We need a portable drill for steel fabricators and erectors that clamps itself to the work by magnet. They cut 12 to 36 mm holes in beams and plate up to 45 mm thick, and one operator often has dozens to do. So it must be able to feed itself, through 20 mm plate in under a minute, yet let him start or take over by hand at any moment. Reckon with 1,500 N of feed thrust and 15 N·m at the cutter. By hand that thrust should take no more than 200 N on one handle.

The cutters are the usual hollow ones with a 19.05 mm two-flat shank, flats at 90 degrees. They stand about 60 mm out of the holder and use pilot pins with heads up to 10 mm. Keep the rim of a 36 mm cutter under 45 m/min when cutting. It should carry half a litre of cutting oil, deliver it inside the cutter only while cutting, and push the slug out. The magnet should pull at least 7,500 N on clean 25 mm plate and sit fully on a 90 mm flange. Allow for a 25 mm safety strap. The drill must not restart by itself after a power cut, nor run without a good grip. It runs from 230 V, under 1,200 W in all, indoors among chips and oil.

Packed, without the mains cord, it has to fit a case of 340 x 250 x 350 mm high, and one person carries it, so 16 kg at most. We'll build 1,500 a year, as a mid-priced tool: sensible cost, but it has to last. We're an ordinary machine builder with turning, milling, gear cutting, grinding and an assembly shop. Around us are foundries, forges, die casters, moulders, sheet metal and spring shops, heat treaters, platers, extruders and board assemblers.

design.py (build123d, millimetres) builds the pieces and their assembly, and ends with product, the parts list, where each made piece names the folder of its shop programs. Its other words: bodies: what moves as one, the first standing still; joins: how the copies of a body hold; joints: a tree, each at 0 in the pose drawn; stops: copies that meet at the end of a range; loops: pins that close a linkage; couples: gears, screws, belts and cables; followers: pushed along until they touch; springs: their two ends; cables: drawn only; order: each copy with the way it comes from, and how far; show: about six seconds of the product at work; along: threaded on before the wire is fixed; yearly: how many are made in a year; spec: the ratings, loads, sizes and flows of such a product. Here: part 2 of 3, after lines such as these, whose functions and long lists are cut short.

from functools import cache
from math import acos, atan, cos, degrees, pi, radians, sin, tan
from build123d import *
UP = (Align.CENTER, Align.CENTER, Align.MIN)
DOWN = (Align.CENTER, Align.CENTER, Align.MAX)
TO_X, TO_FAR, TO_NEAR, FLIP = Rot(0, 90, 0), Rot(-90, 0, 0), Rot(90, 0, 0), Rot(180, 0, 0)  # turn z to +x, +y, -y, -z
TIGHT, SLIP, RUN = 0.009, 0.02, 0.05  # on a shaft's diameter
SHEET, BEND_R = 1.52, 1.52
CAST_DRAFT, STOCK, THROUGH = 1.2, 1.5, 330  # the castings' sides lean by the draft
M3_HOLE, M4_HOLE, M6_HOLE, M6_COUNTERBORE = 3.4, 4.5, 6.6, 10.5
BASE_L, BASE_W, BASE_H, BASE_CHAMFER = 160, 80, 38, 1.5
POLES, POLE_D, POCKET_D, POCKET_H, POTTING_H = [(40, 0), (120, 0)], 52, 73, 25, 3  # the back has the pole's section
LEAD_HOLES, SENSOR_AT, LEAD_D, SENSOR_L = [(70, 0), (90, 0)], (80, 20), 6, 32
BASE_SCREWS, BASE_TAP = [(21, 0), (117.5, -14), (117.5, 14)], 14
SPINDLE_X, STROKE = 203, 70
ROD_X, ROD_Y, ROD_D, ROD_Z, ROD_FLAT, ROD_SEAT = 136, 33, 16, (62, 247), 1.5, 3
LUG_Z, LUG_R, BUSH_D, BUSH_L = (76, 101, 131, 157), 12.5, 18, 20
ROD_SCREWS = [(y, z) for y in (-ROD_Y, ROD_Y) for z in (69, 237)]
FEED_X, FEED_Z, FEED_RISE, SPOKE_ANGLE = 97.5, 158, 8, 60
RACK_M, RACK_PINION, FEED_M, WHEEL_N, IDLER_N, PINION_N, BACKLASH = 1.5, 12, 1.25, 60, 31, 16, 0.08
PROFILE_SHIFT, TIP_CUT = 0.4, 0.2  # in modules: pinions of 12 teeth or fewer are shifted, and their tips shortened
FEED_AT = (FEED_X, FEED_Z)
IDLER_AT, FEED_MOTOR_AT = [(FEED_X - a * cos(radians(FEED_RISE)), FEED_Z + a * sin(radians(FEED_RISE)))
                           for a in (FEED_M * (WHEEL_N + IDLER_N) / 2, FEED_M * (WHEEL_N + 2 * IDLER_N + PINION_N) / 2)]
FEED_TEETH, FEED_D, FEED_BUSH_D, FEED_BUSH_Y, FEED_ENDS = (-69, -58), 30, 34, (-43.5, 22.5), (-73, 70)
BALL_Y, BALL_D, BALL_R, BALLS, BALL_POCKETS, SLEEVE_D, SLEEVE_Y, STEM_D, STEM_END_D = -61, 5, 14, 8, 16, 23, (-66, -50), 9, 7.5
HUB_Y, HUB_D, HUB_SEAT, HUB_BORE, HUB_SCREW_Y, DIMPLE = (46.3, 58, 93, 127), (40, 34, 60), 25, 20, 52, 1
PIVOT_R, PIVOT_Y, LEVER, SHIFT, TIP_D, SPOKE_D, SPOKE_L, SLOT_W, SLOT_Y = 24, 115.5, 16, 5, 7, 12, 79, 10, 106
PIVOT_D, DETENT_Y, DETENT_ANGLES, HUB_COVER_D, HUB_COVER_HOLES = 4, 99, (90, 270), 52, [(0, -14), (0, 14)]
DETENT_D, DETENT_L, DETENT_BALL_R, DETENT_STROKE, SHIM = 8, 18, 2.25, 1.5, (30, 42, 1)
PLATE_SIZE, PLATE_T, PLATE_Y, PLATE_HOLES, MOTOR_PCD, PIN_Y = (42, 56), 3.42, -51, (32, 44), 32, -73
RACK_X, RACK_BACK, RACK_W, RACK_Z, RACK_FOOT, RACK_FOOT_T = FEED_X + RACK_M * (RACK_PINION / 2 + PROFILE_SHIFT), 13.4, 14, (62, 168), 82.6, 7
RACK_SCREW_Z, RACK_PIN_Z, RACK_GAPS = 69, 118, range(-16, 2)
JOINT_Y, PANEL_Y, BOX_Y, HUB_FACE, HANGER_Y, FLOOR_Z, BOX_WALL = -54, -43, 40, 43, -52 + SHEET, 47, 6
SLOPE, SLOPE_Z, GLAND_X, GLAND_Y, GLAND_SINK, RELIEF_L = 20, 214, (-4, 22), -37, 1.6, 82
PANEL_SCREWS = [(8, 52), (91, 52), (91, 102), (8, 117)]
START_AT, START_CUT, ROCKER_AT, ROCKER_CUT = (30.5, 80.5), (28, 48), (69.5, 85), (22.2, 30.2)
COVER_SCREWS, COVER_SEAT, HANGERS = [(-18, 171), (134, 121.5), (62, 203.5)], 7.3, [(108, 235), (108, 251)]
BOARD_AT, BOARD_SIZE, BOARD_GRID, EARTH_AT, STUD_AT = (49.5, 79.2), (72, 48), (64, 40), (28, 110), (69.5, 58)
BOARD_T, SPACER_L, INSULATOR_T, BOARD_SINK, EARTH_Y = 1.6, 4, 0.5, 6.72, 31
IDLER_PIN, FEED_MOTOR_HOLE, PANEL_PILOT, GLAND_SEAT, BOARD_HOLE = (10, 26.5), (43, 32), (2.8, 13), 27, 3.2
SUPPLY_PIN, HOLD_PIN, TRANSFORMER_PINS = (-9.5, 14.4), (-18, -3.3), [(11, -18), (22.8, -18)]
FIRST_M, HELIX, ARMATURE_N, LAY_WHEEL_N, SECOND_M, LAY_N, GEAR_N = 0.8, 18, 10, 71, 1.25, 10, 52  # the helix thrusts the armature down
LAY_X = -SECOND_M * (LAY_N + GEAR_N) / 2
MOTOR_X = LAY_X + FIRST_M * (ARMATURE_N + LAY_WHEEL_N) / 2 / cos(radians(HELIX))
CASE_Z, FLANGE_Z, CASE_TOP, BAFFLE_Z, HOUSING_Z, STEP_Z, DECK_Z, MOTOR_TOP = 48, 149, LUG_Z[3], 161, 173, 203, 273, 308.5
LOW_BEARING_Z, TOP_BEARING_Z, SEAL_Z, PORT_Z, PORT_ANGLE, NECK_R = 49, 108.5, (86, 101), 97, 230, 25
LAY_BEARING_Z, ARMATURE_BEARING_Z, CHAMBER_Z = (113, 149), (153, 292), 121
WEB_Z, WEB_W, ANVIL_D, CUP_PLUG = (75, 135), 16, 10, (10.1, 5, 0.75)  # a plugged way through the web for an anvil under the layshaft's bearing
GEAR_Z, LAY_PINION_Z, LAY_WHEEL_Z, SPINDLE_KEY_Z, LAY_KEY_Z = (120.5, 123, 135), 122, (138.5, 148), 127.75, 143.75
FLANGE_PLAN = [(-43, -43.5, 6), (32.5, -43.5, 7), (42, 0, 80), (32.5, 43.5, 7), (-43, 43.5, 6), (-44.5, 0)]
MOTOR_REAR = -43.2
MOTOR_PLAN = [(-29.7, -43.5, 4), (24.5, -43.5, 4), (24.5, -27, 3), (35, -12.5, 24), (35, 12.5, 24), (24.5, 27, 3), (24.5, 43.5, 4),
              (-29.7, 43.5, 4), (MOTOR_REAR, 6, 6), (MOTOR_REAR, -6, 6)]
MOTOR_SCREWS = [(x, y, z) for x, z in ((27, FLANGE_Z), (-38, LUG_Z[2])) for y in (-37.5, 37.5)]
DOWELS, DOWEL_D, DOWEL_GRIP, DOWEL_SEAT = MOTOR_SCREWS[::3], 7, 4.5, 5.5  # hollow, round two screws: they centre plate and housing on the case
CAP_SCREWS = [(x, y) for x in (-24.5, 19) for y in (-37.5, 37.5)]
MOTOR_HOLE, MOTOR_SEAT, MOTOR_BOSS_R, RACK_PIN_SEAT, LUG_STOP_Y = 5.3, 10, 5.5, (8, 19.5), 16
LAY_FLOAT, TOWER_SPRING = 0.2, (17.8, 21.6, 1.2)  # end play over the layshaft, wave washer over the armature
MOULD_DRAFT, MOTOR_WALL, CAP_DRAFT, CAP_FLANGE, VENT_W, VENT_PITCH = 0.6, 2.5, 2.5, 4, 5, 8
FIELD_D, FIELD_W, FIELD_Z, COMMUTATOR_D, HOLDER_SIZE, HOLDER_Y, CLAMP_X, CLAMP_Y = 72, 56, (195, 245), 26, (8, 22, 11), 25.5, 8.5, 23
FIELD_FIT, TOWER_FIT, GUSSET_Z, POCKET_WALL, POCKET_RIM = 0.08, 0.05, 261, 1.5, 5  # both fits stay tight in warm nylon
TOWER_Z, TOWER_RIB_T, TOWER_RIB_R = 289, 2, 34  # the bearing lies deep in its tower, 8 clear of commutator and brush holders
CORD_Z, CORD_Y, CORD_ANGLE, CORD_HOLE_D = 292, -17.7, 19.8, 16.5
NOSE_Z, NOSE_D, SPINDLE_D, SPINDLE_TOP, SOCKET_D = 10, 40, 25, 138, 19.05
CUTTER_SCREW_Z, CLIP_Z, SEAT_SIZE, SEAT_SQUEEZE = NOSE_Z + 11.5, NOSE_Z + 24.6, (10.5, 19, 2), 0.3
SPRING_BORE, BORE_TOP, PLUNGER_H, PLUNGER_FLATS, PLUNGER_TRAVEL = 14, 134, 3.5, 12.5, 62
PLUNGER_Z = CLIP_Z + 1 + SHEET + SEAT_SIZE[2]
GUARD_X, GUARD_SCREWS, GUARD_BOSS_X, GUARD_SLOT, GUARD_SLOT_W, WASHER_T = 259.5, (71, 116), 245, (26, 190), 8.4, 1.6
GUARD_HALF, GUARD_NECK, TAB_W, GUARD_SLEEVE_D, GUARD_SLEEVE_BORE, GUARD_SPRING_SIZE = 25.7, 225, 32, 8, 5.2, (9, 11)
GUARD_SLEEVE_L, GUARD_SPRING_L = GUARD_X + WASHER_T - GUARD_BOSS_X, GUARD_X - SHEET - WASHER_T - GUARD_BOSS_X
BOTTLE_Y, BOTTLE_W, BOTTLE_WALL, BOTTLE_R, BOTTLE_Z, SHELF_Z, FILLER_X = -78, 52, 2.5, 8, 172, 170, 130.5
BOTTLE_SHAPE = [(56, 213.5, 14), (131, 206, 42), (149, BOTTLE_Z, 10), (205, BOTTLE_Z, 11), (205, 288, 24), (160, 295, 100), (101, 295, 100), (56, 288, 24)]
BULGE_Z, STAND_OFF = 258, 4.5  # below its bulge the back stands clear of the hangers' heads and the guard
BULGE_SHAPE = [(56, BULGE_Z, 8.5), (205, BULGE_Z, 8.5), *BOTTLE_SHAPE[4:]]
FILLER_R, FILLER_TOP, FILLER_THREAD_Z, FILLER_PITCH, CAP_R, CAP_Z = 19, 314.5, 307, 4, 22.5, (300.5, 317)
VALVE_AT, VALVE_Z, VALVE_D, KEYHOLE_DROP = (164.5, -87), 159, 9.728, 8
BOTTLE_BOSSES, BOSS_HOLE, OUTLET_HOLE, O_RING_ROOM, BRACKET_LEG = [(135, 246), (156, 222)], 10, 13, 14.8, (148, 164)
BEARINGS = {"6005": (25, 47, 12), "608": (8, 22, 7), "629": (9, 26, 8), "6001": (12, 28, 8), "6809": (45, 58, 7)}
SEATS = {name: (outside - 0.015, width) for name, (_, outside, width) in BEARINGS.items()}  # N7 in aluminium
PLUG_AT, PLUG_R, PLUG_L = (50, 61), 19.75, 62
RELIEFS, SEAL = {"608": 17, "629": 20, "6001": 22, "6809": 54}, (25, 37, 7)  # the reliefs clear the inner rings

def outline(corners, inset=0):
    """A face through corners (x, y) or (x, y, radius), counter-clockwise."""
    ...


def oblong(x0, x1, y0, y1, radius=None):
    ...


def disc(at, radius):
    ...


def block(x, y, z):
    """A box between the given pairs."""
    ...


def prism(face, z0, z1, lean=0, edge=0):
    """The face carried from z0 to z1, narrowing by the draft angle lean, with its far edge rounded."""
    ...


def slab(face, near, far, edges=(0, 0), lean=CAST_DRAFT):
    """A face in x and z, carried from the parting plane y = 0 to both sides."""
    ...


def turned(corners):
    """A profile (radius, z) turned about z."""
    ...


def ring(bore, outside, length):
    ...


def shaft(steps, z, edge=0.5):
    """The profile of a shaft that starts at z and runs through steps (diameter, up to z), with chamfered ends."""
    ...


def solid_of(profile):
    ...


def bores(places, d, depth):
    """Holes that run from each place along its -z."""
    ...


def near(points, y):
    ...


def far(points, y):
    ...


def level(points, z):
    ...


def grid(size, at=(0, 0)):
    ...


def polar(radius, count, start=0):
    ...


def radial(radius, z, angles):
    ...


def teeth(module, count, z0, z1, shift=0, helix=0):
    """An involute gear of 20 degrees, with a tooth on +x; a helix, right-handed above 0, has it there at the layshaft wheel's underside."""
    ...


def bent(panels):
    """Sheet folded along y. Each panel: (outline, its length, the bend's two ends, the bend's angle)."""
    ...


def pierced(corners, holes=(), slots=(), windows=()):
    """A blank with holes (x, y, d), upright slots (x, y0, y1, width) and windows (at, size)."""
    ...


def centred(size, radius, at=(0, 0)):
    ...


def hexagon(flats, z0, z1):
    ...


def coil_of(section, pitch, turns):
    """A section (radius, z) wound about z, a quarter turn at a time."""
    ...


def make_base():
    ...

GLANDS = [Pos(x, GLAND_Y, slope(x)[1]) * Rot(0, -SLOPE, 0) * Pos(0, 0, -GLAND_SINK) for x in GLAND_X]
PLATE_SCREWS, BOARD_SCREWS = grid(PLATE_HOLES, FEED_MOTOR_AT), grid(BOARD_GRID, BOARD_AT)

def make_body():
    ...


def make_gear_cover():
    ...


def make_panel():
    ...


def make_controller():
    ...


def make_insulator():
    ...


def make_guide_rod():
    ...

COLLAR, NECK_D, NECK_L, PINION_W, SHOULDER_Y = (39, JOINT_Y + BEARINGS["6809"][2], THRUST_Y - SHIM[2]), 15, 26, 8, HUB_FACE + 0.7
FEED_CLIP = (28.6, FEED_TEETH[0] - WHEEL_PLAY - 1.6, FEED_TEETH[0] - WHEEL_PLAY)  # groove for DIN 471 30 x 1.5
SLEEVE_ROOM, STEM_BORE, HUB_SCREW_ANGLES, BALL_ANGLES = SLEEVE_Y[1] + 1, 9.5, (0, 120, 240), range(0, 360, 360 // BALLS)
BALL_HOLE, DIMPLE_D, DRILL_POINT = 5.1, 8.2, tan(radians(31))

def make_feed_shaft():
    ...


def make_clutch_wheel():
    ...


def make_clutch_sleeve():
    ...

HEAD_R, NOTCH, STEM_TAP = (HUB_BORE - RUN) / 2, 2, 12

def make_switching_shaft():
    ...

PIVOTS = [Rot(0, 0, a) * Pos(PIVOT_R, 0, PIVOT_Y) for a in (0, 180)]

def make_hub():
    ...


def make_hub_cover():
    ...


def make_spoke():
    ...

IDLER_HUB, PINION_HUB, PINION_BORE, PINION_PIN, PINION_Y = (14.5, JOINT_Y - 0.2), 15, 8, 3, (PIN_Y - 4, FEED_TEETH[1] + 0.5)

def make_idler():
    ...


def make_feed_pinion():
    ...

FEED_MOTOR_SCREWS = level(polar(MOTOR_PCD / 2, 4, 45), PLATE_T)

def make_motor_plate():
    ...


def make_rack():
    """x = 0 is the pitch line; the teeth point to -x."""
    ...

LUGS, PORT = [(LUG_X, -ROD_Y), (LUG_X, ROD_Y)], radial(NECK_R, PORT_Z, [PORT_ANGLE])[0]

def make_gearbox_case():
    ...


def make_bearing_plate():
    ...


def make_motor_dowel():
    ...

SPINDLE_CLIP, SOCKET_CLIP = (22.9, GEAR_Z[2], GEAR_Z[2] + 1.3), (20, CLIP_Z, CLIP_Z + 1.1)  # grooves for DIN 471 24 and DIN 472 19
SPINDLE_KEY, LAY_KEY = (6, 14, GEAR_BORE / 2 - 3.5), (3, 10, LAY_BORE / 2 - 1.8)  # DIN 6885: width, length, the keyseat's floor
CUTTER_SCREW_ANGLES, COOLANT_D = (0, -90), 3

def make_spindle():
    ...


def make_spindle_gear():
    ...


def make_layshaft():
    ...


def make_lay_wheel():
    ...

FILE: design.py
PLUNGER = shaft([(SPRING_BORE - 0.3, PLUNGER_H), (10, BORE_TOP - PLUNGER_Z - PLUNGER_TRAVEL)], 0, 0.2)
EJECTOR_SIZE, EJECTOR_L = (11, 13.4), BORE_TOP - PLUNGER_Z - PLUNGER_H

def make_plunger():
    with BuildPart() as plunger:
        add(solid_of(PLUNGER))
        add(block((-10, 10), (-PLUNGER_FLATS / 2, PLUNGER_FLATS / 2), (0, 50)), mode=Mode.INTERSECT)  # coolant passes the flats
    return plunger.part


def make_valve_seat():
    return ring(*SEAT_SIZE)


def seat_washer_blank():
    return pierced(disc((0, 0), SEAT_SIZE[1] / 2 - 0.1), [(0, 0, SEAT_SIZE[0])])


def make_seat_washer():
    return prism(seat_washer_blank(), 0, SHEET)


def make_ejector_spring():
    return ring(*EJECTOR_SIZE, EJECTOR_L)


# ---------------------------------------------------------------- motor

@cache
def baffle_room():
    with BuildPart() as room:
        add(prism(outline(FLANGE_PLAN, MOTOR_WALL), BAFFLE_Z, HOUSING_Z - 2, MOULD_DRAFT))
        for x, y in (((-31, 18), (-50, 50)), ((0, 50), (-29, -3)), ((0, 50), (3, 29))):  # air outlets
            add(prism(outline(oblong(*x, *y)), BAFFLE_Z, BAFFLE_Z + 5, 3) & prism(outline(FLANGE_PLAN), BAFFLE_Z, HOUSING_Z, MOULD_DRAFT))
        for at in MOTOR_SCREWS:
            add(prism(disc(at[:2], MOTOR_BOSS_R), HOUSING_Z, BAFFLE_Z, MOULD_DRAFT), mode=Mode.SUBTRACT)
            add(prism(disc(at[:2], (DOWEL_D if at in DOWELS else MOTOR_HOLE) / 2 + 0.2), BAFFLE_Z, HOUSING_Z, MOULD_DRAFT))
        add(prism(disc((MOTOR_X, 0), 24), HOUSING_Z - 2, HOUSING_Z, 1))
    return room.part


def make_fan_baffle():
    with BuildPart() as baffle:
        add(prism(outline(FLANGE_PLAN), BAFFLE_Z, HOUSING_Z, MOULD_DRAFT))
        add(baffle_room(), mode=Mode.SUBTRACT)
        for y in (-34.5, 34.5):  # posts that hold the field up against its ledges
            add(prism(outline(centred((10, 2.8), 1, (MOTOR_X, y))), HOUSING_Z, FIELD_Z[0], MOULD_DRAFT))
    return baffle.part


CLAMP_Z, HOLDER_END = DECK_Z + HOLDER_SIZE[2], HOLDER_Y + HOLDER_SIZE[1] / 2
BRUSHES = [Pos(MOTOR_X, 0) * Rot(0, 0, a) for a in (0, 180)]
DECK_INSET, TOWER_D = (DECK_Z - HOUSING_Z) * tan(radians(MOULD_DRAFT)), BEARINGS["608"][1] - TOWER_FIT
TOWER_L = ARMATURE_BEARING_Z[1] + SEATS["608"][1] + TOWER_SPRING[2] - TOWER_Z


def field_plan(fit=0, corner=0):
    with BuildSketch() as plan:
        Circle((FIELD_D - fit) / 2)
        Rectangle(FIELD_W - fit, FIELD_D + 1, mode=Mode.INTERSECT)
        if corner:
            fillet([v for v in plan.vertices() if abs(v.Y) > 1], corner)
    return plan.sketch


FIELD_SEAT = Pos(MOTOR_X, 0) * field_plan(FIELD_FIT, 7.5)


@cache
def housing_room():
    roof, shoulder = DECK_Z - 3, STEP_Z - MOTOR_WALL
    with BuildPart() as room:
        add(prism(outline(MOTOR_PLAN, MOTOR_WALL), HOUSING_Z, roof, MOULD_DRAFT))
        add(prism(outline(FLANGE_PLAN, MOTOR_WALL), HOUSING_Z, shoulder, MOULD_DRAFT))
        for at in MOTOR_SCREWS:
            add(prism(disc(at[:2], MOTOR_BOSS_R), shoulder, HOUSING_Z, MOULD_DRAFT), mode=Mode.SUBTRACT)
            add(prism(disc(at[:2], 2.05), HOUSING_Z, shoulder, 0.5))
        for at in CAP_SCREWS:
            add(prism(disc(at, 4), roof, roof - 17, MOULD_DRAFT), mode=Mode.SUBTRACT)
        add(prism(disc((MOTOR_X, 0), 19.2), roof, GUSSET_Z, 1), mode=Mode.SUBTRACT)  # a skirt under the tower
        for turn in BRUSHES:  # ribs round the field, with stock for milling; gussets from them to the skirt; the field's ledges
            for a in (-8, 8):
                for inner, z in ((34, FIELD_Z[0]), (15, GUSSET_Z)):
                    add(turn * prism(outline(oblong(a - 1.4, a + 1.4, inner, 46)), roof, z, 0.5), mode=Mode.SUBTRACT)
                for inner, z in ((27.2, FIELD_Z[0] + 10), (7, GUSSET_Z)):
                    add(turn * prism(outline(oblong(inner, 46, 2 * a - 1.4, 2 * a + 1.4)), roof, z, 0.5), mode=Mode.SUBTRACT)
            add(turn * prism(outline(oblong(-1.2, 1.2, 33, 46)), roof, FIELD_Z[1], 0.5), mode=Mode.SUBTRACT)
            add(turn * prism(outline(oblong(21.5, 27.5, -14, 14, 2.5)), roof, DECK_Z, 3))  # air and leads pass the deck
        seat, top = TOWER_D / 2 - 0.3, TOWER_Z + TOWER_L  # with stock for boring
        add(Pos(MOTOR_X, 0) * turned([(0, GUSSET_Z), (16.7, GUSSET_Z), (16.5, roof), (14, TOWER_Z), (seat, TOWER_Z), (seat - 0.1, top), (8, top), (7.9, top + 1), (0, top + 1)]))
    return room.part


def motor_housing_moulding():
    with BuildPart() as housing:
        add(prism(outline(MOTOR_PLAN), HOUSING_Z, DECK_Z, MOULD_DRAFT))
        with BuildSketch() as corners:
            for y in (-40, 40):
                add(outline(centred((14, 24), None, (24, y))))
        add(prism(corners.sketch, 254, DECK_Z) - prism(outline(MOTOR_PLAN, 0.5), HOUSING_Z, DECK_Z, MOULD_DRAFT), mode=Mode.SUBTRACT)
        add(prism(outline(FLANGE_PLAN), HOUSING_Z, STEP_Z, MOULD_DRAFT, 3))
        leg = turned([(0, DECK_Z), (19, DECK_Z), (16.5, TOWER_Z + 3), (0, TOWER_Z + 3)]) & prism(outline(oblong(6, 25, -25, 25)), DECK_Z, MOTOR_TOP, 1)
        add([*[turn * leg for turn in BRUSHES], prism(disc((MOTOR_X, 0), 14), TOWER_Z, TOWER_Z + TOWER_L + 3.5, 1)])  # the upper bearing's tower
        brace = turned([(0, DECK_Z), (TOWER_RIB_R, DECK_Z), (TOWER_RIB_R, DECK_Z + 4), (13, TOWER_Z + TOWER_L), (0, TOWER_Z + TOWER_L)])
        add(BRUSHES[0] * (brace & prism(outline(centred((THROUGH, TOWER_RIB_T), None)), DECK_Z, MOTOR_TOP, 0.5)))  # its two ribs
        # The brush's spring seats its holder in a pocket, whose rim gives 11 of creepage; the clamp spans from a heel to the holder
        side, rim, end = HOLDER_SIZE[0] / 2 + 0.05, HOLDER_SIZE[0] / 2 + POCKET_WALL, HOLDER_END + POCKET_WALL
        pocket = [(-rim, 19.5), (-side, 19.5), (-side, HOLDER_END), (side, HOLDER_END), (side, CLAMP_Y - 2), (rim, CLAMP_Y - 2), (rim, end), (-rim, end)]
        for turn in BRUSHES:
            add(turn * prism(outline(pocket), DECK_Z, DECK_Z + POCKET_RIM, MOULD_DRAFT))
            add(turn * prism(disc((CLAMP_X, CLAMP_Y), CLAMP_X - HOLDER_SIZE[0] / 2 - 0.6), DECK_Z, CLAMP_Z - 0.5, MOULD_DRAFT))
            add(turn * prism(outline(oblong(CLAMP_X + 2.5, CLAMP_X + 4.5, CLAMP_Y - 3, CLAMP_Y + 3)), DECK_Z, CLAMP_Z, MOULD_DRAFT))
            add(turn * prism(disc((CLAMP_X, CLAMP_Y), 1.2), CLAMP_Z, DECK_Z - 0.5, 0.5), mode=Mode.SUBTRACT)
        for k in range(-2, 3):  # teeth in the cover's vents
            x = 33 - 0.9 * k * k
            add(prism(outline(oblong(x - 2.5, x, k * VENT_PITCH - 2, k * VENT_PITCH + 2)), DECK_Z, DECK_Z + 4, 1))
        add(housing_room(), mode=Mode.SUBTRACT)
        for at in CAP_SCREWS:
            add(prism(disc(at, 1.65), DECK_Z, DECK_Z - 17, 0.5), mode=Mode.SUBTRACT)
    return housing.part

def make_motor_housing():
    with BuildPart() as housing:
        add(motor_housing_moulding())
        add(bores([Pos(MOTOR_X, 0, TOWER_Z) * FLIP], TOWER_D, TOWER_L), mode=Mode.SUBTRACT)
        add(prism(FIELD_SEAT, HOUSING_Z, FIELD_Z[1]), mode=Mode.SUBTRACT)
        add(bores([p * FLIP for p in level(DOWELS, HOUSING_Z)], DOWEL_D, DOWEL_SEAT), mode=Mode.SUBTRACT)
    return housing.part


CAP_SIDE = [(MOTOR_REAR, -6, 8), (-33.66, -32.5, 6.5), (-20, -32.5, 8), (-12, -43.5, 8), (15, -43.5, 7), (15, -32.5, 2), (24.5, -32.5, 6.5), (24.5, -25, 2), (35, -12.5, 24)]
CAP_PLAN = CAP_SIDE + [(x, -y, r) for x, y, r in CAP_SIDE[::-1]]


@cache
def cap_form(wall=0):
    return prism(outline(CAP_PLAN, DECK_INSET + wall), DECK_Z, MOTOR_TOP - wall, CAP_DRAFT, 3.5 - wall)


CORD_HOLE = (Pos(MOTOR_REAR + (-CORD_Y - 6) * tan(radians(CORD_ANGLE)), CORD_Y, DECK_Z) * Rot(0, 0, 180 + CORD_ANGLE) * Pos(-DECK_INSET, 0, 0)
             * Rot(0, -CAP_DRAFT, 0) * Pos(0, 0, CORD_Z - DECK_Z) * TO_X)


@cache
def cap_room():
    with BuildPart() as room:
        add(cap_form(MOTOR_WALL))
        for k in range(-2, 3):
            add(prism(outline(centred((20, VENT_W), None, (30, k * VENT_PITCH))), DECK_Z, MOTOR_TOP - 5, 0.6) & cap_form())
    return room.part


def motor_cover_moulding():
    with BuildPart() as cover:
        add(cap_form())
        add(prism(outline([*oblong(-29.7, 24.5, -43.5, 43.5, 4), (-33, 34, 4), (-33, -34, 4)], DECK_INSET), DECK_Z, DECK_Z + CAP_FLANGE, CAP_DRAFT))
        add(cap_room(), mode=Mode.SUBTRACT)
        add(bores(level(CAP_SCREWS, DECK_Z + CAP_FLANGE), M4_HOLE, CAP_FLANGE), mode=Mode.SUBTRACT)
        add(block((-17, 15), (-25.5, 25.5), (MOTOR_TOP - 0.5, MOTOR_TOP)), mode=Mode.SUBTRACT)  # for the label
    return cover.part


def make_motor_cover():
    with BuildPart() as cover:
        add(motor_cover_moulding())
        add(bores([CORD_HOLE], CORD_HOLE_D, MOTOR_WALL + 0.5), mode=Mode.SUBTRACT)
    return cover.part


def brush_clamp_blank():
    return pierced(oblong(-6, CLAMP_X + 4.5, -5, 5, 1.5), [(CLAMP_X, 0, 3.2)])


def make_brush_clamp():
    return prism(brush_clamp_blank(), 0, SHEET)


# ---------------------------------------------------------------- guard and bottle

def guard_front():
    half = [(GUARD_HALF, 0), (GUARD_HALF, 218), (TAB_W / 2, GUARD_NECK - 1), (TAB_W / 2, GUARD_NECK)]
    return pierced(half + [(-x, y) for x, y in half[::-1]], slots=[(0, *GUARD_SLOT, GUARD_SLOT_W)])


def guard_wing():
    corner = pierced([(0, 0), (35, 0), (35, 80), (14.5, 90, 28), (14.5, 210, 5), (0, 218)], slots=[(18.5, 14, 64, 8.5)])
    side = pierced([(0, 0), (78, 0, 6), (78, 52, 6), (0, 80)], slots=[(17, 14, 52, 8.5), (35.5, 14, 44.5, 8.5)])
    return [(guard_front(), GUARD_HALF, (0, 218), 45), (corner, 35, (0, 80), 45), (side, 0, (0, 0), 0)]


def guard_tab():
    """The finger grip; it runs along x from the top of the front."""
    ends = (-TAB_W / 2, TAB_W / 2)
    return [(outline(oblong(-1, 0, *ends)), 0, ends, 45), (outline(oblong(0, 8.5, *ends)), 8.5, ends, -90),
            (outline([(0, ends[0]), (9, ends[0], 2), (9, ends[1], 2), (0, ends[1])]), 0, ends, 0)]


def make_guard():
    """x runs across, y up and z toward the spindle."""
    with BuildPart() as guard:
        add(bent(guard_wing()))
        mirror(about=Plane.YZ)
        add(Pos(0, GUARD_NECK) * Rot(0, 0, 90) * bent(guard_tab()))
    return guard.part


def make_guard_sleeve():
    return ring(GUARD_SLEEVE_BORE, GUARD_SLEEVE_D, GUARD_SLEEVE_L)


def make_guard_spring():
    return ring(*GUARD_SPRING_SIZE, GUARD_SPRING_L)


RIDGE, RIDGE_TURNS = [(-0.3, -1.35), (0.9, -0.3), (0.9, 0.3), (-0.3, 1.35)], 1.25  # the neck's thread
BOTTLE_BACK, FILLER = BOTTLE_Y + BOTTLE_W / 2, Pos(FILLER_X, BOTTLE_Y) * Rot(0, 0, 45)
OUTLET, BOSS_SEATS = Pos(*VALVE_AT, BOTTLE_Z) * FLIP, far(BOTTLE_BOSSES, BOTTLE_BACK - STAND_OFF)


def bottle_form(wall=0, top=FILLER_TOP):
    half, edge = BOTTLE_W / 2 - wall, BOTTLE_R - wall
    with BuildPart() as form:
        add(Pos(0, BOTTLE_Y, 0) * slab(outline(BOTTLE_SHAPE, wall), -half, half - STAND_OFF, (edge, edge), 0))
        add(Pos(0, BOTTLE_Y, 0) * slab(outline(BULGE_SHAPE, wall), 0, half, (0, edge), 0))
        add(FILLER * turned([(0, 285), (FILLER_R + 5 - wall, 285), (FILLER_R + 5 - wall, 290 - wall / 2), (FILLER_R - wall, 297.5 - wall / 2, 4 + wall), (FILLER_R - wall, top), (0, top)]))
        if not wall:
            add([FILLER * Pos(0, 0, FILLER_THREAD_Z) * q for q in coil_of([(FILLER_R + r, z) for r, z in RIDGE], FILLER_PITCH, RIDGE_TURNS)])
    return form.part


def make_bottle():
    with BuildPart() as bottle:
        add(bottle_form())
        add(bottle_form(BOTTLE_WALL), mode=Mode.SUBTRACT)
        add(bores([OUTLET], OUTLET_HOLE, 3) + bores(BOSS_SEATS, BOSS_HOLE, 3), mode=Mode.SUBTRACT)
    return bottle.part


@cache
def bottle_cap_room():
    bore, roof = FILLER_R + 1.2, FILLER_TOP + 0.1
    with BuildPart() as room:
        add(prism(disc((0, 0), bore + 0.1), CAP_Z[0], roof, 1.2))
        add(prism(outline(oblong(FILLER_R - BOTTLE_WALL - 1.5, FILLER_R + 0.8, -0.75, 0.75)), roof, roof + 0.5, 5))  # vents the shut cap over the rim
        section = [(bore - r - 0.1 * z * (r > 0), z) for r, z in RIDGE[::-1]]
        add([Pos(0, 0, FILLER_THREAD_Z - 1.2) * q for q in coil_of(section, FILLER_PITCH, RIDGE_TURNS)], mode=Mode.SUBTRACT)
    return room.part


def make_bottle_cap():
    low, top = CAP_Z
    with BuildPart() as cap:
        add(turned([(0, low), (CAP_R + 1.2, low), (CAP_R + 1.1, low + 2.5, 0.8), (CAP_R + 0.2, low + 2.7), (CAP_R, top, 2), (18.3, top), (18.1, top - 0.6),
                    (17.1, top - 0.6), (16.9, top), (0, top)]))
        add(bottle_cap_room(), mode=Mode.SUBTRACT)
    return cap.part


BRACKET_BEND = SHELF_Z + BEND_R


def bracket_panels():
    """x runs down to the shelf, y forward."""
    ends, (rear, front) = BRACKET_LEG, (VALVE_AT[0] - 12, VALVE_AT[0] + 12)
    with BuildSketch() as back:
        add(pierced([(0, ends[0]), (0, ends[1]), (-87, ends[1], 25), (-87, 98, 5), (-44, 98, 5), (-44, ends[0], 6)],
                    [(BRACKET_BEND - z, x, M4_HOLE) for x, z in BOTTLE_BOSSES] + [(BRACKET_BEND - z + KEYHOLE_DROP, x, 8.6) for x, z in HANGERS]))
        with Locations(*[(BRACKET_BEND - z + KEYHOLE_DROP / 2, x) for x, z in HANGERS]):
            SlotCenterToCenter(KEYHOLE_DROP + 4 - M4_HOLE, M4_HOLE, mode=Mode.SUBTRACT)
    shelf = pierced([(0, ends[0]), (5, ends[0]), (18, rear), (49, rear, 1.5), (49, front, 1.5), (18, front), (5, ends[1]), (0, ends[1])],
                    [(BOTTLE_BACK - BEND_R - VALVE_AT[1], VALVE_AT[0], O_RING_ROOM)])
    return [(back.sketch, 0, ends, 90), (shelf, 0, ends, 0)]


def make_bottle_bracket():
    return bent(bracket_panels())


# ---------------------------------------------------------------- bought parts

def make_screw(head, d, length):
    """Heads: "cap" ISO 4762, "button" ISO 7380, "flanged" ISO 7380-2, "pan" ISO 7045, "tapping", "sunk" ISO 10642, "set" ISO 4026."""
    r, key = d / 2, {3: 2, 4: 2.5, 5: 3, 6: 4, 8: 4}.get(d, 0) + (head == "cap")
    rim = {"cap": 0.75 * d + 0.5, "pan": {3: 2.8}.get(d, d)}.get(head, 0.95 * d)
    top = {"cap": [(r, 0), (rim, 0), (rim, 0.9 * d), (rim - 0.1 * d, d)],
           "button": [(r, 0), (rim, 0), (rim, 0.35 * d, 0.25 * d), (0.4 * d, 0.55 * d)],
           "flanged": [(r, 0), (1.18 * d, 0), (1.18 * d, 0.2 * d), (rim, 0.2 * d), (0.8 * d, 0.5 * d, 0.5 * d), (0.4 * d, 0.65 * d)],
           "pan": [(r, 0), (rim, 0), (rim, 0.7 * d, 0.35 * d), (0.4 * d, 0.78 * d)],
           "tapping": [(r, 0), (rim, 0), (rim, 0.75 * d, 0.35 * d), (0.4 * d, 0.83 * d)],
           "sunk": [(r, -0.62 * d), (1.12 * d, 0)], "set": [(r, 0)]}[head]
    point = [(0.1 * d, -length), (r, 0.8 * d - length)] if head == "tapping" else [(r - 0.6, -length), (r, 0.6 - length)]
    z = top[-1][1]
    with BuildPart() as screw:
        add(solid_of(point + top))
        if head in ("pan", "tapping"):
            with Locations((0, 0, z)):
                for turn in (0, 90):
                    Box(1.1 * d, 0.22 * d, d, rotation=(0, 0, turn), mode=Mode.SUBTRACT)
        else:
            add(hexagon(key, z, z - 0.5 * d), mode=Mode.SUBTRACT)
    return screw.part


def make_nut(d, flats, height):
    return hexagon(flats, 0, height) - prism(disc((0, 0), d / 2), 0, height)


def make_bearing(name):
    """Inner and outer ring."""
    bore, outside, width = BEARINGS[name]
    race = bore + 0.32 * (outside - bore)
    return ring(bore, race, width), ring(race + 0.2, outside, width)


def make_shaft_seal():
    """The lip's open side faces +z."""
    r, rim, w = SEAL[0] / 2, SEAL[1] / 2, SEAL[2]
    return turned([(r + 1.5, 0), (rim, 0), (rim, w), (rim - 1.5, w), (rim - 1.5, 2), (r + 2.5, 2), (r + 2.5, w - 0.5), (r + 1.5, w - 0.5), (r - 0.2, w - 2), (r + 1.5, 2)])


def make_cup_plug(d, height, wall):
    """The open side faces -z."""
    return turned([(0, height - wall), (d / 2 - wall, height - wall, wall), (d / 2 - wall, 0), (d / 2, 0), (d / 2, height, 2 * wall), (0, height)])


def make_circlip(bore, outside, thickness, gap):
    return ring(bore, outside, thickness) - block((-gap / 2, gap / 2), (-outside, 0), (0, thickness))


def make_key(width, length, height):
    with BuildPart() as key:
        with BuildSketch():
            SlotOverall(length, width)
        extrude(amount=height)
    return key.part


def make_dowel(d, length):
    return solid_of(shaft([(d, length)], 0, 0.4))


def make_spring_pin(d, length):
    return Pos(0, 0, -length / 2) * make_circlip(0.6 * d, d, length, 0.12 * d)


def make_friction_spring():
    """Four nested disc springs between thrust washer and hub, squeezed 0.6: their drag holds the slide. Drawn as one"""
    high = HUB_Y[0] - HUB_FACE - SHIM[2]
    return turned([(12.75, high - 2), (20, 0), (20.75, 0), (20.75, 2), (13.5, high), (12.75, high)])


def make_detent():
    """Ball plunger: body and ball, whose centre lies at the origin."""
    r, nose = DETENT_D / 2, DETENT_STROKE - DETENT_BALL_R
    body = turned([(2.22, 0), (r - 0.6, 0), (r, 0.6), (r, DETENT_L), (0, DETENT_L), (0, 11), (2.3, 11), (2.3, 0.3), (2.22, 0.3)])
    return Pos(0, 0, nose) * (body - hexagon(4, DETENT_L, DETENT_L - 3.2)), Solid.make_sphere(DETENT_BALL_R)


def make_knob():
    """Its flat, on z = 0, meets the spoke's shoulder."""
    with BuildPart() as knob:
        with Locations((0, 0, 14)):
            Sphere(16)
        add(block((-20, 20), (-20, 20), (-5, 0)), mode=Mode.SUBTRACT)
        add(bores([Pos(0, 0, 15)], 8, 20), mode=Mode.SUBTRACT)
    return knob.part


def make_feed_motor():
    """Gear motor and its output shaft; z runs from the mounting face toward the back."""
    with BuildPart() as motor:
        add(turned([(4.05, -2.5), (12.5, -2.5), (12.5, 0), (21, 0), (21, 41.5), (20.9, 41.5), (20.9, 108.5), (0, 108.5), (0, 6), (4.05, 6)]))
        add(bores([p * FLIP for p in level(polar(MOTOR_PCD / 2, 4, 45), 0)], 4, 8), mode=Mode.SUBTRACT)
        with Locations((-12, 0, 108.5), (12, 0, 108.5)):
            Box(0.6, 3, 5, align=UP)  # tags
    axle = prism(disc((0, 0), 4 - SLIP / 2), PINION_Y[0] - PLATE_Y, 5.9)
    return motor.part, axle - bores([Pos(5, 0, PIN_Y - PLATE_Y) * TO_X], 3, 10)


def make_field():
    with BuildPart() as field:
        add(prism(field_plan(), *FIELD_Z))
        for side in (-1, 1):  # coils
            add(turned(oblong(22, 31, FIELD_Z[0] - 13, FIELD_Z[1] + 13, 4)) & block((-22, 22), (side * 8, side * 40), (HOUSING_Z, DECK_Z)))
        Hole(20.5, THROUGH)
    return field.part


def make_armature():
    low, high = ARMATURE_BEARING_Z
    with BuildPart() as armature:
        add(solid_of(shaft([(12 + TIGHT, BAFFLE_Z), (15, 163), (62, 164.5), (15, 180), (36, FIELD_Z[0]), (40, FIELD_Z[1]), (36, 259), (15, 266),
                            (COMMUTATOR_D, CLAMP_Z), (11, high), (8 + TIGHT, high + 7)], low - 2)))
        add(teeth(FIRST_M, ARMATURE_N, LAY_WHEEL_Z[0] + 0.5, low - 2, PROFILE_SHIFT, HELIX))
        with Locations((0, 0, 164.5)), PolarLocations(23, 12):
            Box(15, 1.5, 5.5, align=UP)  # fan
    return armature.part


def make_brush():
    """The holder, and the carbon on its spring."""
    (wide, long, high), end = HOLDER_SIZE, HOLDER_END
    holder = block((-wide / 2, wide / 2), (end - long, end), (DECK_Z, CLAMP_Z)) - block((-3.03, 3.03), (0, end - 1), (DECK_Z + 0.97, CLAMP_Z - 0.97))
    with BuildPart() as carbon:
        add(block((-3, 3), (12, 30), (DECK_Z + 1, CLAMP_Z - 1)))
        add(prism(disc((0, 0), COMMUTATOR_D / 2 + 0.01), DECK_Z, CLAMP_Z), mode=Mode.SUBTRACT)
        add(Pos(0, 30, DECK_Z + high / 2) * TO_FAR * ring(4, 5, end - 31))
    return holder, carbon.part


def make_mains_gland():
    with BuildPart() as gland:
        add(turned([(4.5, -8), (9.3, -8), (9.3, 0), (10, 0), (10, 31), (7.5, RELIEF_L), (5.5, RELIEF_L), (4.5, 20)]))
        add([Pos(0, 0, 32.5) * q for q in coil_of(oblong(3, 12, -1.5, 1.5), 7.4, 5)], mode=Mode.SUBTRACT)
        for z0, z1 in ((0, 6), (11, 23)):
            add(hexagon(22, z0, z1) & Pos(0, 0, z0) * ring(9.4, 24.6, z1 - z0))
    return gland.part


def make_conduit_gland():
    with BuildPart() as gland:
        add(turned([(5, -8), (8, -8), (8, 0), (9, 0), (9, 7), (9.5, 7), (9, 26), (6.3, 26), (6.3, 8), (5, 8)]))
        add(hexagon(19, 0, 7) & ring(10, 21.4, 7))
    return gland.part


BUTTONS, BUTTON_SIZE, BUTTON_PUSH, START_TABS = (11.5, -11.5), (26, 18), 2, [(-8, 14), (-8, -14), (8, 14), (8, -14), (0, 0)]


def snaps(cut):
    """The wedges that hold a switch behind the panel."""
    end = cut[1] / 2 - 0.2
    wedge = TO_X * prism(outline([(SHEET - 0.5, end - 0.5), (11, end - 0.5), (SHEET + 0.05, end + 0.8), (SHEET, end + 0.15)]), -5, 5)
    return [wedge, wedge.mirror(Plane.XZ)]


def make_start_switch():
    """No-volt release switch: housing, start button and stop button."""
    with BuildPart() as housing:
        add(prism(outline(centred((35, 59), 2.5)), 0, 2))
        add(prism(outline(centred([s - 0.3 for s in START_CUT], None)), 0, -32))
        add(snaps(START_CUT))
        for y in BUTTONS:
            add(prism(outline(centred([s + 3.6 for s in BUTTON_SIZE], 4.5, (0, y))), 2, 16))
            add(prism(outline(centred([s + 0.4 for s in BUTTON_SIZE], 3, (0, y))), 16, 5), mode=Mode.SUBTRACT)
        add(block((-3, 3), (-4, 4), (11, 16)), mode=Mode.SUBTRACT)
        with Locations(*level(START_TABS, -32)):
            Box(6.3, 0.8, 8, align=DOWN)
    button = prism(outline(centred(BUTTON_SIZE, 2.8)), 5 + BUTTON_PUSH, 15.5, edge=1)
    return housing.part, button - block((-7, 7), (-0.5, 0.5), (15.1, 16)), button - Pos(0, 0, 15.1) * ring(6, 8, 1)


ROCKER_TABS, ROCKER_TILT = grid((11, 10), (0, 5)), 8


def make_magnet_switch():
    """Two-pole rocker switch: housing and rocker, drawn off."""
    with BuildPart() as housing:
        add(prism(outline(centred((25, 32), 1)), 0, 2.2, edge=0.5))
        add(prism(outline(centred([s - 0.3 for s in ROCKER_CUT], None)), 0, -17))
        add(snaps(ROCKER_CUT))
        add(block((-10.25, 10.25), (-14, 14), (-5.7, 3)), mode=Mode.SUBTRACT)
        add(bores([Pos(10.7, 0, 1.1) * TO_X], 1.3, 21.4), mode=Mode.SUBTRACT)
        with Locations(*level(ROCKER_TABS, -17)):
            Box(6.3, 0.8, 9, align=DOWN)
    with BuildPart() as rocker:
        add(TO_X * prism(outline([(2, -13.4), (2, 13.4), (-3.3, 13.2), (-1.4, 0, 60), (-3.3, -13.2)]), -10.1, 10.1))
        add(bores([Pos(10.65, 0, 0) * TO_X], 1.2, 21.3))
        add([block((-0.4, 0.4), (4.5, 11), (1.9, 5)), Pos(0, -8, 1.8) * ring(6, 7.6, 3)], mode=Mode.SUBTRACT)
    return housing.part, Pos(0, 0, 1.1) * Rot(ROCKER_TILT, 0, 0) * rocker.part


def make_valve():
    """Ball valve G1/8 with a hose nut: body and lever, drawn open; the ball lies at the origin."""
    neck = SHELF_Z - SHEET - VALVE_Z
    with BuildPart() as body:
        add(solid_of(shaft([(9, -23), (10, -14), (14, -8), (17, neck), (VALVE_D, neck + 10)], -26)))
        add([hexagon(12, -23, -16), hexagon(14, -12, -8), TO_NEAR * prism(disc((0, 0), 5), 0, 17), block((4, 8), (-17, -5), (-5, -2.5))])
        Hole(2, THROUGH)
        Sphere(4.3, mode=Mode.SUBTRACT)
        add(TO_NEAR * prism(disc((0, 0), 2.55), 0, 17), mode=Mode.SUBTRACT)
    with BuildPart() as lever:
        Sphere(4.25)
        add(TO_NEAR * prism(disc((0, 0), 2.5), 0, 24))
        Hole(2, THROUGH)
        add(TO_NEAR * prism(outline(oblong(-5.5, 5.5, -20, 6, 5)), 17.2, 19))
        add(TO_NEAR * prism(outline(oblong(-6, 6, -46, -9, 5.9)), 17.2, 20.5, edge=1))
        add(TO_NEAR * hexagon(8, 19, 23))
    return body.part, lever.part


def make_coupling():
    barbs = [p for z in (6.8, 10.5, 14.2) for p in ((2.4, z), (1.9, z + 3.7))]
    with BuildPart() as coupling:
        add(solid_of([(2.5, -4.5), (2.5, 0), (2, 0), (2, 6.8), *barbs]))
        add(hexagon(8, 0, 4))
        Hole(1.25, THROUGH)
    return coupling.part

def make_weld_fitting(hole, flange, high, bore, depth):
    """It is welded into a hole of the bottle from outside; its flange stands on z = 0."""
    with BuildPart() as fitting:
        add(solid_of([(hole / 2, -6.5), (hole / 2, 0), (flange / 2, 0), (flange / 2, high)]))
        add(bores([lift(high)], bore, depth), mode=Mode.SUBTRACT)
    return fitting.part

def make_lead_potting():
    return prism(pierced(disc((0, 0), LEAD_D / 2), [(0, y, 1.6) for y in (-1, 1)]), POCKET_H, BASE_H)


def make_ring_terminal():
    with BuildPart() as terminal:
        add([ring(4.3, 8, 0.8), block((-2, 2), (3, 8), (0, 0.8)), Pos(0, 7, 2.2) * TO_FAR * ring(2.4, 4.4, 10)])
    return terminal.part


def make_plug():
    """CEE 7/7; the face that meets the socket lies on z = 0."""
    with BuildPart() as plug:
        add(solid_of([(18.4, 0), (18.4, 17.5), (PLUG_R, 17.5), (PLUG_R, 21.5), (9, 38), (7, 38), (5.5, PLUG_L)]))
        for side in (-1, 1):
            add(block((-4.5, 4.5), (side * 16, side * PLUG_R), (0, 17.5)), mode=Mode.SUBTRACT)  # earth contacts
            add(bores([Pos(side * 9.5, 0, 0)], 4.8, 19))
    return plug.part


# ---------------------------------------------------------------- assembly

def meshed(turn, count, other):
    """How far the next gear toward the rear is turned, so that it meets one that is turned so far."""
    way = 180 + FEED_RISE
    return way + 180 + 180 / other - (turn - way) * count / other


IDLER_TURN = meshed(-SPOKE_ANGLE, WHEEL_N, IDLER_N)
PINION_TURN = meshed(IDLER_TURN, IDLER_N, PINION_N)
CRANK, IDLER, PINION = [far([at], 0)[0] * Rot(0, 0, turn) for at, turn in ((FEED_AT, -SPOKE_ANGLE), (IDLER_AT, IDLER_TURN), (FEED_MOTOR_AT, PINION_TURN))]
SLIDE = Pos(SPINDLE_X, 0, 0)
ARBOR, LAY, ARMATURE = SLIDE * Rot(0, 0, 180 / GEAR_N), SLIDE * Pos(LAY_X, 0), SLIDE * Pos(MOTOR_X, 0) * Rot(0, 0, 180 / ARMATURE_N)
SPOKES = [CRANK * p * TO_X for p in PIVOTS]
DETENTS = [CRANK * p for p in radial(HEAD_R - NOTCH + DETENT_BALL_R * 2 ** 0.5, DETENT_Y, DETENT_ANGLES)]
GUARD = Pos(GUARD_X, 0, 0) * Location(Plane((0, 0, 0), x_dir=(0, -1, 0), z_dir=(-1, 0, 0)))
GUARD_STUDS = [Pos(GUARD_BOSS_X, 0, z) * TO_X for z in GUARD_SCREWS]
BRACKET = Location(Plane((0, HANGER_Y, BRACKET_BEND), x_dir=(0, 0, -1), z_dir=(0, -1, 0)))
START, ROCKER = near([START_AT, ROCKER_AT], PANEL_Y - SHEET)
WALL_Y = BOX_Y - BOX_WALL
BOARD_Y = WALL_Y - INSULATOR_T - SPACER_L
BOARD, EARTH, VALVE = near([BOARD_AT], BOARD_Y)[0], near([EARTH_AT], EARTH_Y)[0], Pos(*VALVE_AT, VALVE_Z)
FEED_MOTOR, CORD, PLUG = far([FEED_MOTOR_AT], PLATE_Y)[0], SLIDE * CORD_HOLE, Pos(*PLUG_AT, PLUG_R) * Rot(0, -90, 0)
STUD = far([STUD_AT], PANEL_Y)[0]
TERMINALS = [EARTH * Pos(0, 0, 0.5), EARTH * Pos(0, 0, 1.3) * Rot(0, 0, -90), STUD * Pos(0, 0, 1) * Rot(0, 0, 90)]


def lift(z):
    return Pos(0, 0, z)


if __name__ == "__main__":
    rings = {name: make_bearing(name) for name in BEARINGS}
    spindle_seats, lay_seats = [ARBOR * lift(z) for z in (LOW_BEARING_Z, TOP_BEARING_Z)], [LAY * lift(z) for z in LAY_BEARING_Z]
    armature_seats = [ARMATURE * lift(z) for z in ARMATURE_BEARING_Z]
    detent, detent_ball = make_detent()
    feed_motor, feed_motor_shaft = make_feed_motor()
    brush_holder, brush = make_brush()
    start_switch, start_button, stop_button = make_start_switch()
    magnet_switch, rocker = make_magnet_switch()
    valve, valve_lever = make_valve()
    coil = ring(POLE_D + 1, POCKET_D - 1, POCKET_H - POTTING_H)
    potting, lead_potting = ring(POLE_D, POCKET_D, POCKET_H) - lift(POTTING_H) * coil, make_lead_potting()
    rod, spoke, knob, ball, clamp = make_guide_rod(), make_spoke(), make_knob(), Solid.make_sphere(BALL_D / 2), make_brush_clamp()
    slide_bush, feed_bush, seal = ring(ROD_D + 0.04, BUSH_D, BUSH_L), ring(FEED_D, FEED_BUSH_D, BUSH_L), make_shaft_seal()
    guard_sleeve, guard_spring, guard_washer = make_guard_sleeve(), make_guard_spring(), ring(8.4, 16, WASHER_T)
    conduit_gland, dowel, pivot_pin, thrust_washer = make_conduit_gland(), make_motor_dowel(), make_spring_pin(4, 30), ring(*SHIM)
    spacer, board_nut = ring(3.2, 6, SPACER_L), make_nut(3, 5.5, 2.4) + lift(2.4) * ring(3, 5, 1.6)
    lock_washer = {5: make_circlip(5.1, 8.8, 1.6, 0.3), 6: make_circlip(6.1, 9.9, 1.6, 0.3)}
    terminal, toothed_washer, bottle_boss = make_ring_terminal(), ring(4.3, 8, 0.5), make_weld_fitting(BOSS_HOLE, 16, STAND_OFF, 4, 8.5)
    screw = cache(make_screw)
    assembly = Compound(children=[
        Location() * make_base(),  # Magnet base-1
        *[p * coil for p in level(POLES, POTTING_H)],  # Magnet coil
        *[p * potting for p in level(POLES, 0)],  # Potting
        *[p * lead_potting for p in level(LEAD_HOLES, 0)],  # Lead potting
        Pos(*SENSOR_AT, BASE_H - SENSOR_L) * make_dowel(LEAD_D - 0.2, SENSOR_L),  # Field sensor-1
        Location() * make_body(),  # Body-1
        *[p * lock_washer[6] for p in level(BASE_SCREWS, FLOOR_Z)],  # Base lock washer
        *[p * screw("cap", 6, 20) for p in level(BASE_SCREWS, FLOOR_Z + 1.6)],  # Base screw
        *[Pos(ROD_X, y, 0) * rod for y in (-ROD_Y, ROD_Y)],  # Guide rod
        *[Pos(ROD_X + ROD_SEAT, y, z) * TO_X * screw("cap", 6, 25) for y, z in ROD_SCREWS],  # Rod screw
        *[CRANK * lift(y) * feed_bush for y in FEED_BUSH_Y],  # Feed bush
        CRANK * lift(JOINT_Y) * rings["6809"][0],  # Clutch bearing inner ring-1
        CRANK * lift(JOINT_Y) * rings["6809"][1],  # Clutch bearing outer ring-1
        CRANK * make_feed_shaft(),  # Feed shaft-1
        CRANK * make_clutch_wheel(),  # Clutch wheel-1
        CRANK * lift(FEED_CLIP[2] - 1.5) * make_circlip(FEED_CLIP[0], 35, 1.5, 4.2),  # Clutch circlip-1
        *[CRANK * p * ball for p in level(polar(BALL_R, BALLS), BALL_Y)],  # Clutch ball
        CRANK * make_clutch_sleeve(),  # Clutch sleeve-1
        CRANK * make_switching_shaft(),  # Switching shaft-1
        CRANK * lift(SLEEVE_Y[0] - 1) * ring(5.3, 10, 1),  # Sleeve washer-1
        CRANK * lift(SLEEVE_Y[0] - 2.6) * lock_washer[5],  # Sleeve lock washer-1
        CRANK * lift(SLEEVE_Y[0] - 2.6) * FLIP * screw("cap", 5, 10),  # Sleeve screw-1
        *[CRANK * lift(y) * thrust_washer for y in (HUB_FACE, COLLAR[2])],  # Thrust washer
        CRANK * lift(HUB_FACE + SHIM[2]) * make_friction_spring(),  # Friction spring-1
        CRANK * make_hub(),  # Hub-1
        *[CRANK * p * screw("set", 8, 8) for p in radial(HUB_SEAT / 2 - DIMPLE - 0.7 * DRILL_POINT + 8, HUB_SCREW_Y, HUB_SCREW_ANGLES)],  # Hub screw
        *[p * spoke for p in SPOKES],  # Spoke
        *[p * lift(SPOKE_L) * knob for p in SPOKES],  # Knob
        *[p * TO_FAR * pivot_pin for p in SPOKES],  # Pivot pin
        *[p * detent for p in DETENTS],  # Detent
        *[p * detent_ball for p in DETENTS],  # Detent ball
        CRANK * lift(HUB_Y[3]) * make_hub_cover(),  # Hub cover-1
        *[CRANK * p * screw("button", 4, 12) for p in level(HUB_COVER_HOLES, HUB_Y[3] + PLATE_T)],  # Hub cover screw
        IDLER * lift(FEED_TEETH[0]) * make_dowel(IDLER_PIN[0], 40),  # Idler pin-1
        IDLER * make_idler(),  # Idler-1
        FEED_MOTOR * feed_motor,  # Feed motor-1
        PINION * lift(PLATE_Y) * feed_motor_shaft,  # Feed motor shaft-1
        FEED_MOTOR * FLIP * make_motor_plate(),  # Motor plate-1
        *[FEED_MOTOR * FLIP * p * screw("button", 4, 10) for p in FEED_MOTOR_SCREWS],  # Feed motor screw
        *[p * screw("button", 4, 12) for p in near(PLATE_SCREWS, PLATE_Y - PLATE_T)],  # Plate screw
        PINION * make_feed_pinion(),  # Feed pinion-1
        PINION * lift(PIN_Y) * TO_X * make_spring_pin(3, 14),  # Pinion pin-1
        Pos(0, JOINT_Y, 0) * TO_NEAR * make_gear_cover(),  # Gear cover-1
        *[p * lock_washer[5] for p in near(COVER_SCREWS, JOINT_Y - COVER_SEAT)],  # Gear cover lock washer
        *[p * screw("cap", 5, 16) for p in near(COVER_SCREWS, JOINT_Y - COVER_SEAT - 1.6)],  # Gear cover screw
        SLIDE * make_gearbox_case(),  # Gearbox case-1
        *[SLIDE * p * slide_bush for z in (LUG_Z[0] + 1, CASE_TOP - BUSH_L - 1) for p in level(LUGS, z)],  # Slide bush
        Pos(RACK_X, 0, 0) * make_rack(),  # Rack-1
        Pos(RACK_X + RACK_BACK - RACK_FOOT_T, 0, RACK_SCREW_Z) * Rot(0, -90, 0) * screw("cap", 6, 16),  # Rack screw-1
        Pos(RACK_X + RACK_BACK - 6, 0, RACK_PIN_Z) * TO_X * make_dowel(RACK_PIN_SEAT[0], 24),  # Rack pin-1
        SLIDE * lift(SEAL_Z[0]) * seal,  # Shaft seal-1
        SLIDE * lift(SEAL_Z[1] + SEAL[2]) * FLIP * seal,  # Shaft seal-2
        SLIDE * PORT * make_coupling(),  # Coolant coupling-1
        SLIDE * Pos(LAY_X, 0, WEB_Z[0] + 1) * make_cup_plug(*CUP_PLUG),  # Gearbox plug-1
        *[p * rings["6005"][0] for p in spindle_seats],  # Spindle bearing inner ring
        *[p * rings["6005"][1] for p in spindle_seats],  # Spindle bearing outer ring
        ARBOR * make_spindle(),  # Spindle-1
        ARBOR * lift(PLUNGER_Z + PLUNGER_H) * make_ejector_spring(),  # Ejector spring-1
        ARBOR * lift(PLUNGER_Z) * make_plunger(),  # Plunger-1
        ARBOR * lift(CLIP_Z + 1 + SHEET) * make_valve_seat(),  # Valve seat-1
        ARBOR * lift(CLIP_Z + 1) * make_seat_washer(),  # Seat washer-1
        ARBOR * lift(CLIP_Z) * make_circlip(15, SOCKET_CLIP[0], 1, 5),  # Socket circlip-1
        *[ARBOR * p * screw("set", 8, 10) for p in radial(NOSE_D / 2, CUTTER_SCREW_Z, CUTTER_SCREW_ANGLES)],  # Cutter screw
        ARBOR * Pos(SPINDLE_KEY[2], 0, SPINDLE_KEY_Z) * TO_X * make_key(*SPINDLE_KEY[:2], 6),  # Spindle key-1
        ARBOR * make_spindle_gear(),  # Spindle gear-1
        ARBOR * lift(GEAR_Z[2]) * make_circlip(SPINDLE_CLIP[0], 28.5, 1.2, 3.5),  # Spindle circlip-1
        LAY * make_layshaft(),  # Layshaft-1
        LAY * Pos(LAY_KEY[2], 0, LAY_KEY_Z) * TO_X * make_key(*LAY_KEY[:2], 3),  # Layshaft key-1
        LAY * make_lay_wheel(),  # Layshaft wheel-1
        *[p * rings["608"][0] for p in (lay_seats[0], armature_seats[1])],  # Small bearing inner ring
        *[p * rings["608"][1] for p in (lay_seats[0], armature_seats[1])],  # Small bearing outer ring
        lay_seats[1] * rings["629"][0],  # Layshaft bearing inner ring-1
        lay_seats[1] * rings["629"][1],  # Layshaft bearing outer ring-1
        armature_seats[0] * rings["6001"][0],  # Armature bearing inner ring-1
        armature_seats[0] * rings["6001"][1],  # Armature bearing outer ring-1
        *[SLIDE * p * dowel for p in level(DOWELS, 0)],  # Motor dowel
        SLIDE * make_bearing_plate(),  # Bearing plate-1
        ARMATURE * make_armature(),  # Armature-1
        SLIDE * Pos(MOTOR_X, 0) * make_field(),  # Motor field-1
        SLIDE * make_fan_baffle(),  # Fan baffle-1
        SLIDE * make_motor_housing(),  # Motor housing-1
        armature_seats[1] * lift(BEARINGS["608"][2]) * ring(*TOWER_SPRING),  # Wave washer-1
        *[SLIDE * Pos(*at) * FLIP * screw("tapping", 4.8, 45) for at in MOTOR_SCREWS[:2]],  # Front motor screw
        *[SLIDE * Pos(*at) * FLIP * screw("tapping", 4.8, 60) for at in MOTOR_SCREWS[2:]],  # Rear motor screw
        *[SLIDE * p * brush_holder for p in BRUSHES],  # Brush holder
        *[SLIDE * p * brush for p in BRUSHES],  # Brush
        *[SLIDE * p * Pos(0, CLAMP_Y, CLAMP_Z) * clamp for p in BRUSHES],  # Brush clamp
        *[SLIDE * p * Pos(CLAMP_X, CLAMP_Y, CLAMP_Z + SHEET) * screw("tapping", 2.9, 9.5) for p in BRUSHES],  # Brush clamp screw
        SLIDE * make_motor_cover(),  # Motor cover-1
        *[SLIDE * p * screw("tapping", 3.9, 19) for p in level(CAP_SCREWS, DECK_Z + CAP_FLANGE)],  # Motor cover screw
        GLANDS[0] * make_mains_gland(),  # Mains gland-1
        *[p * conduit_gland for p in (GLANDS[1], CORD)],  # Conduit gland
        CORD * lift(-MOTOR_WALL - 4) * Rot(0, 0, 90) * make_nut(16, 19, 4),  # Gland nut-1
        near([BOARD_AT], WALL_Y)[0] * make_insulator(),  # Insulator-1
        *[p * spacer for p in near(BOARD_SCREWS, WALL_Y - INSULATOR_T)],  # Board spacer
        BOARD * make_controller(),  # Controller-1

        BOARD * Pos(*SUPPLY_PIN, BOARD_T) * block((-2.2, 35.8), (-14.5, 8.5), (0, 18)),  # Power supply-1

        *[p * screw("sunk", 3, 18) for p in far(BOARD_SCREWS, BOX_Y)],  # Board screw
        *[p * board_nut for p in near(BOARD_SCREWS, BOARD_Y - BOARD_T)],  # Board nut
        *[p * terminal for p in TERMINALS],  # Earth terminal
        *[p * toothed_washer for p in (EARTH, STUD * lift(1.8))],  # Toothed washer
        EARTH * lift(2.1) * screw("pan", 4, 10),  # Earth screw-1
        STUD * solid_of([(2.75, 0), (2.75, 1), (2, 1), (2, 10)]),  # Earth stud-1
        STUD * lift(2.3) * make_nut(4, 7, 3.2),  # Earth nut-1
        PLUG * make_plug(),  # Mains plug-1
        Pos(0, PANEL_Y, 0) * TO_NEAR * make_panel(),  # Panel-1
        *[p * screw("tapping", 3.5, 9.5) for p in near(PANEL_SCREWS, PANEL_Y - SHEET)],  # Panel screw
        START * start_switch,  # Start switch-1
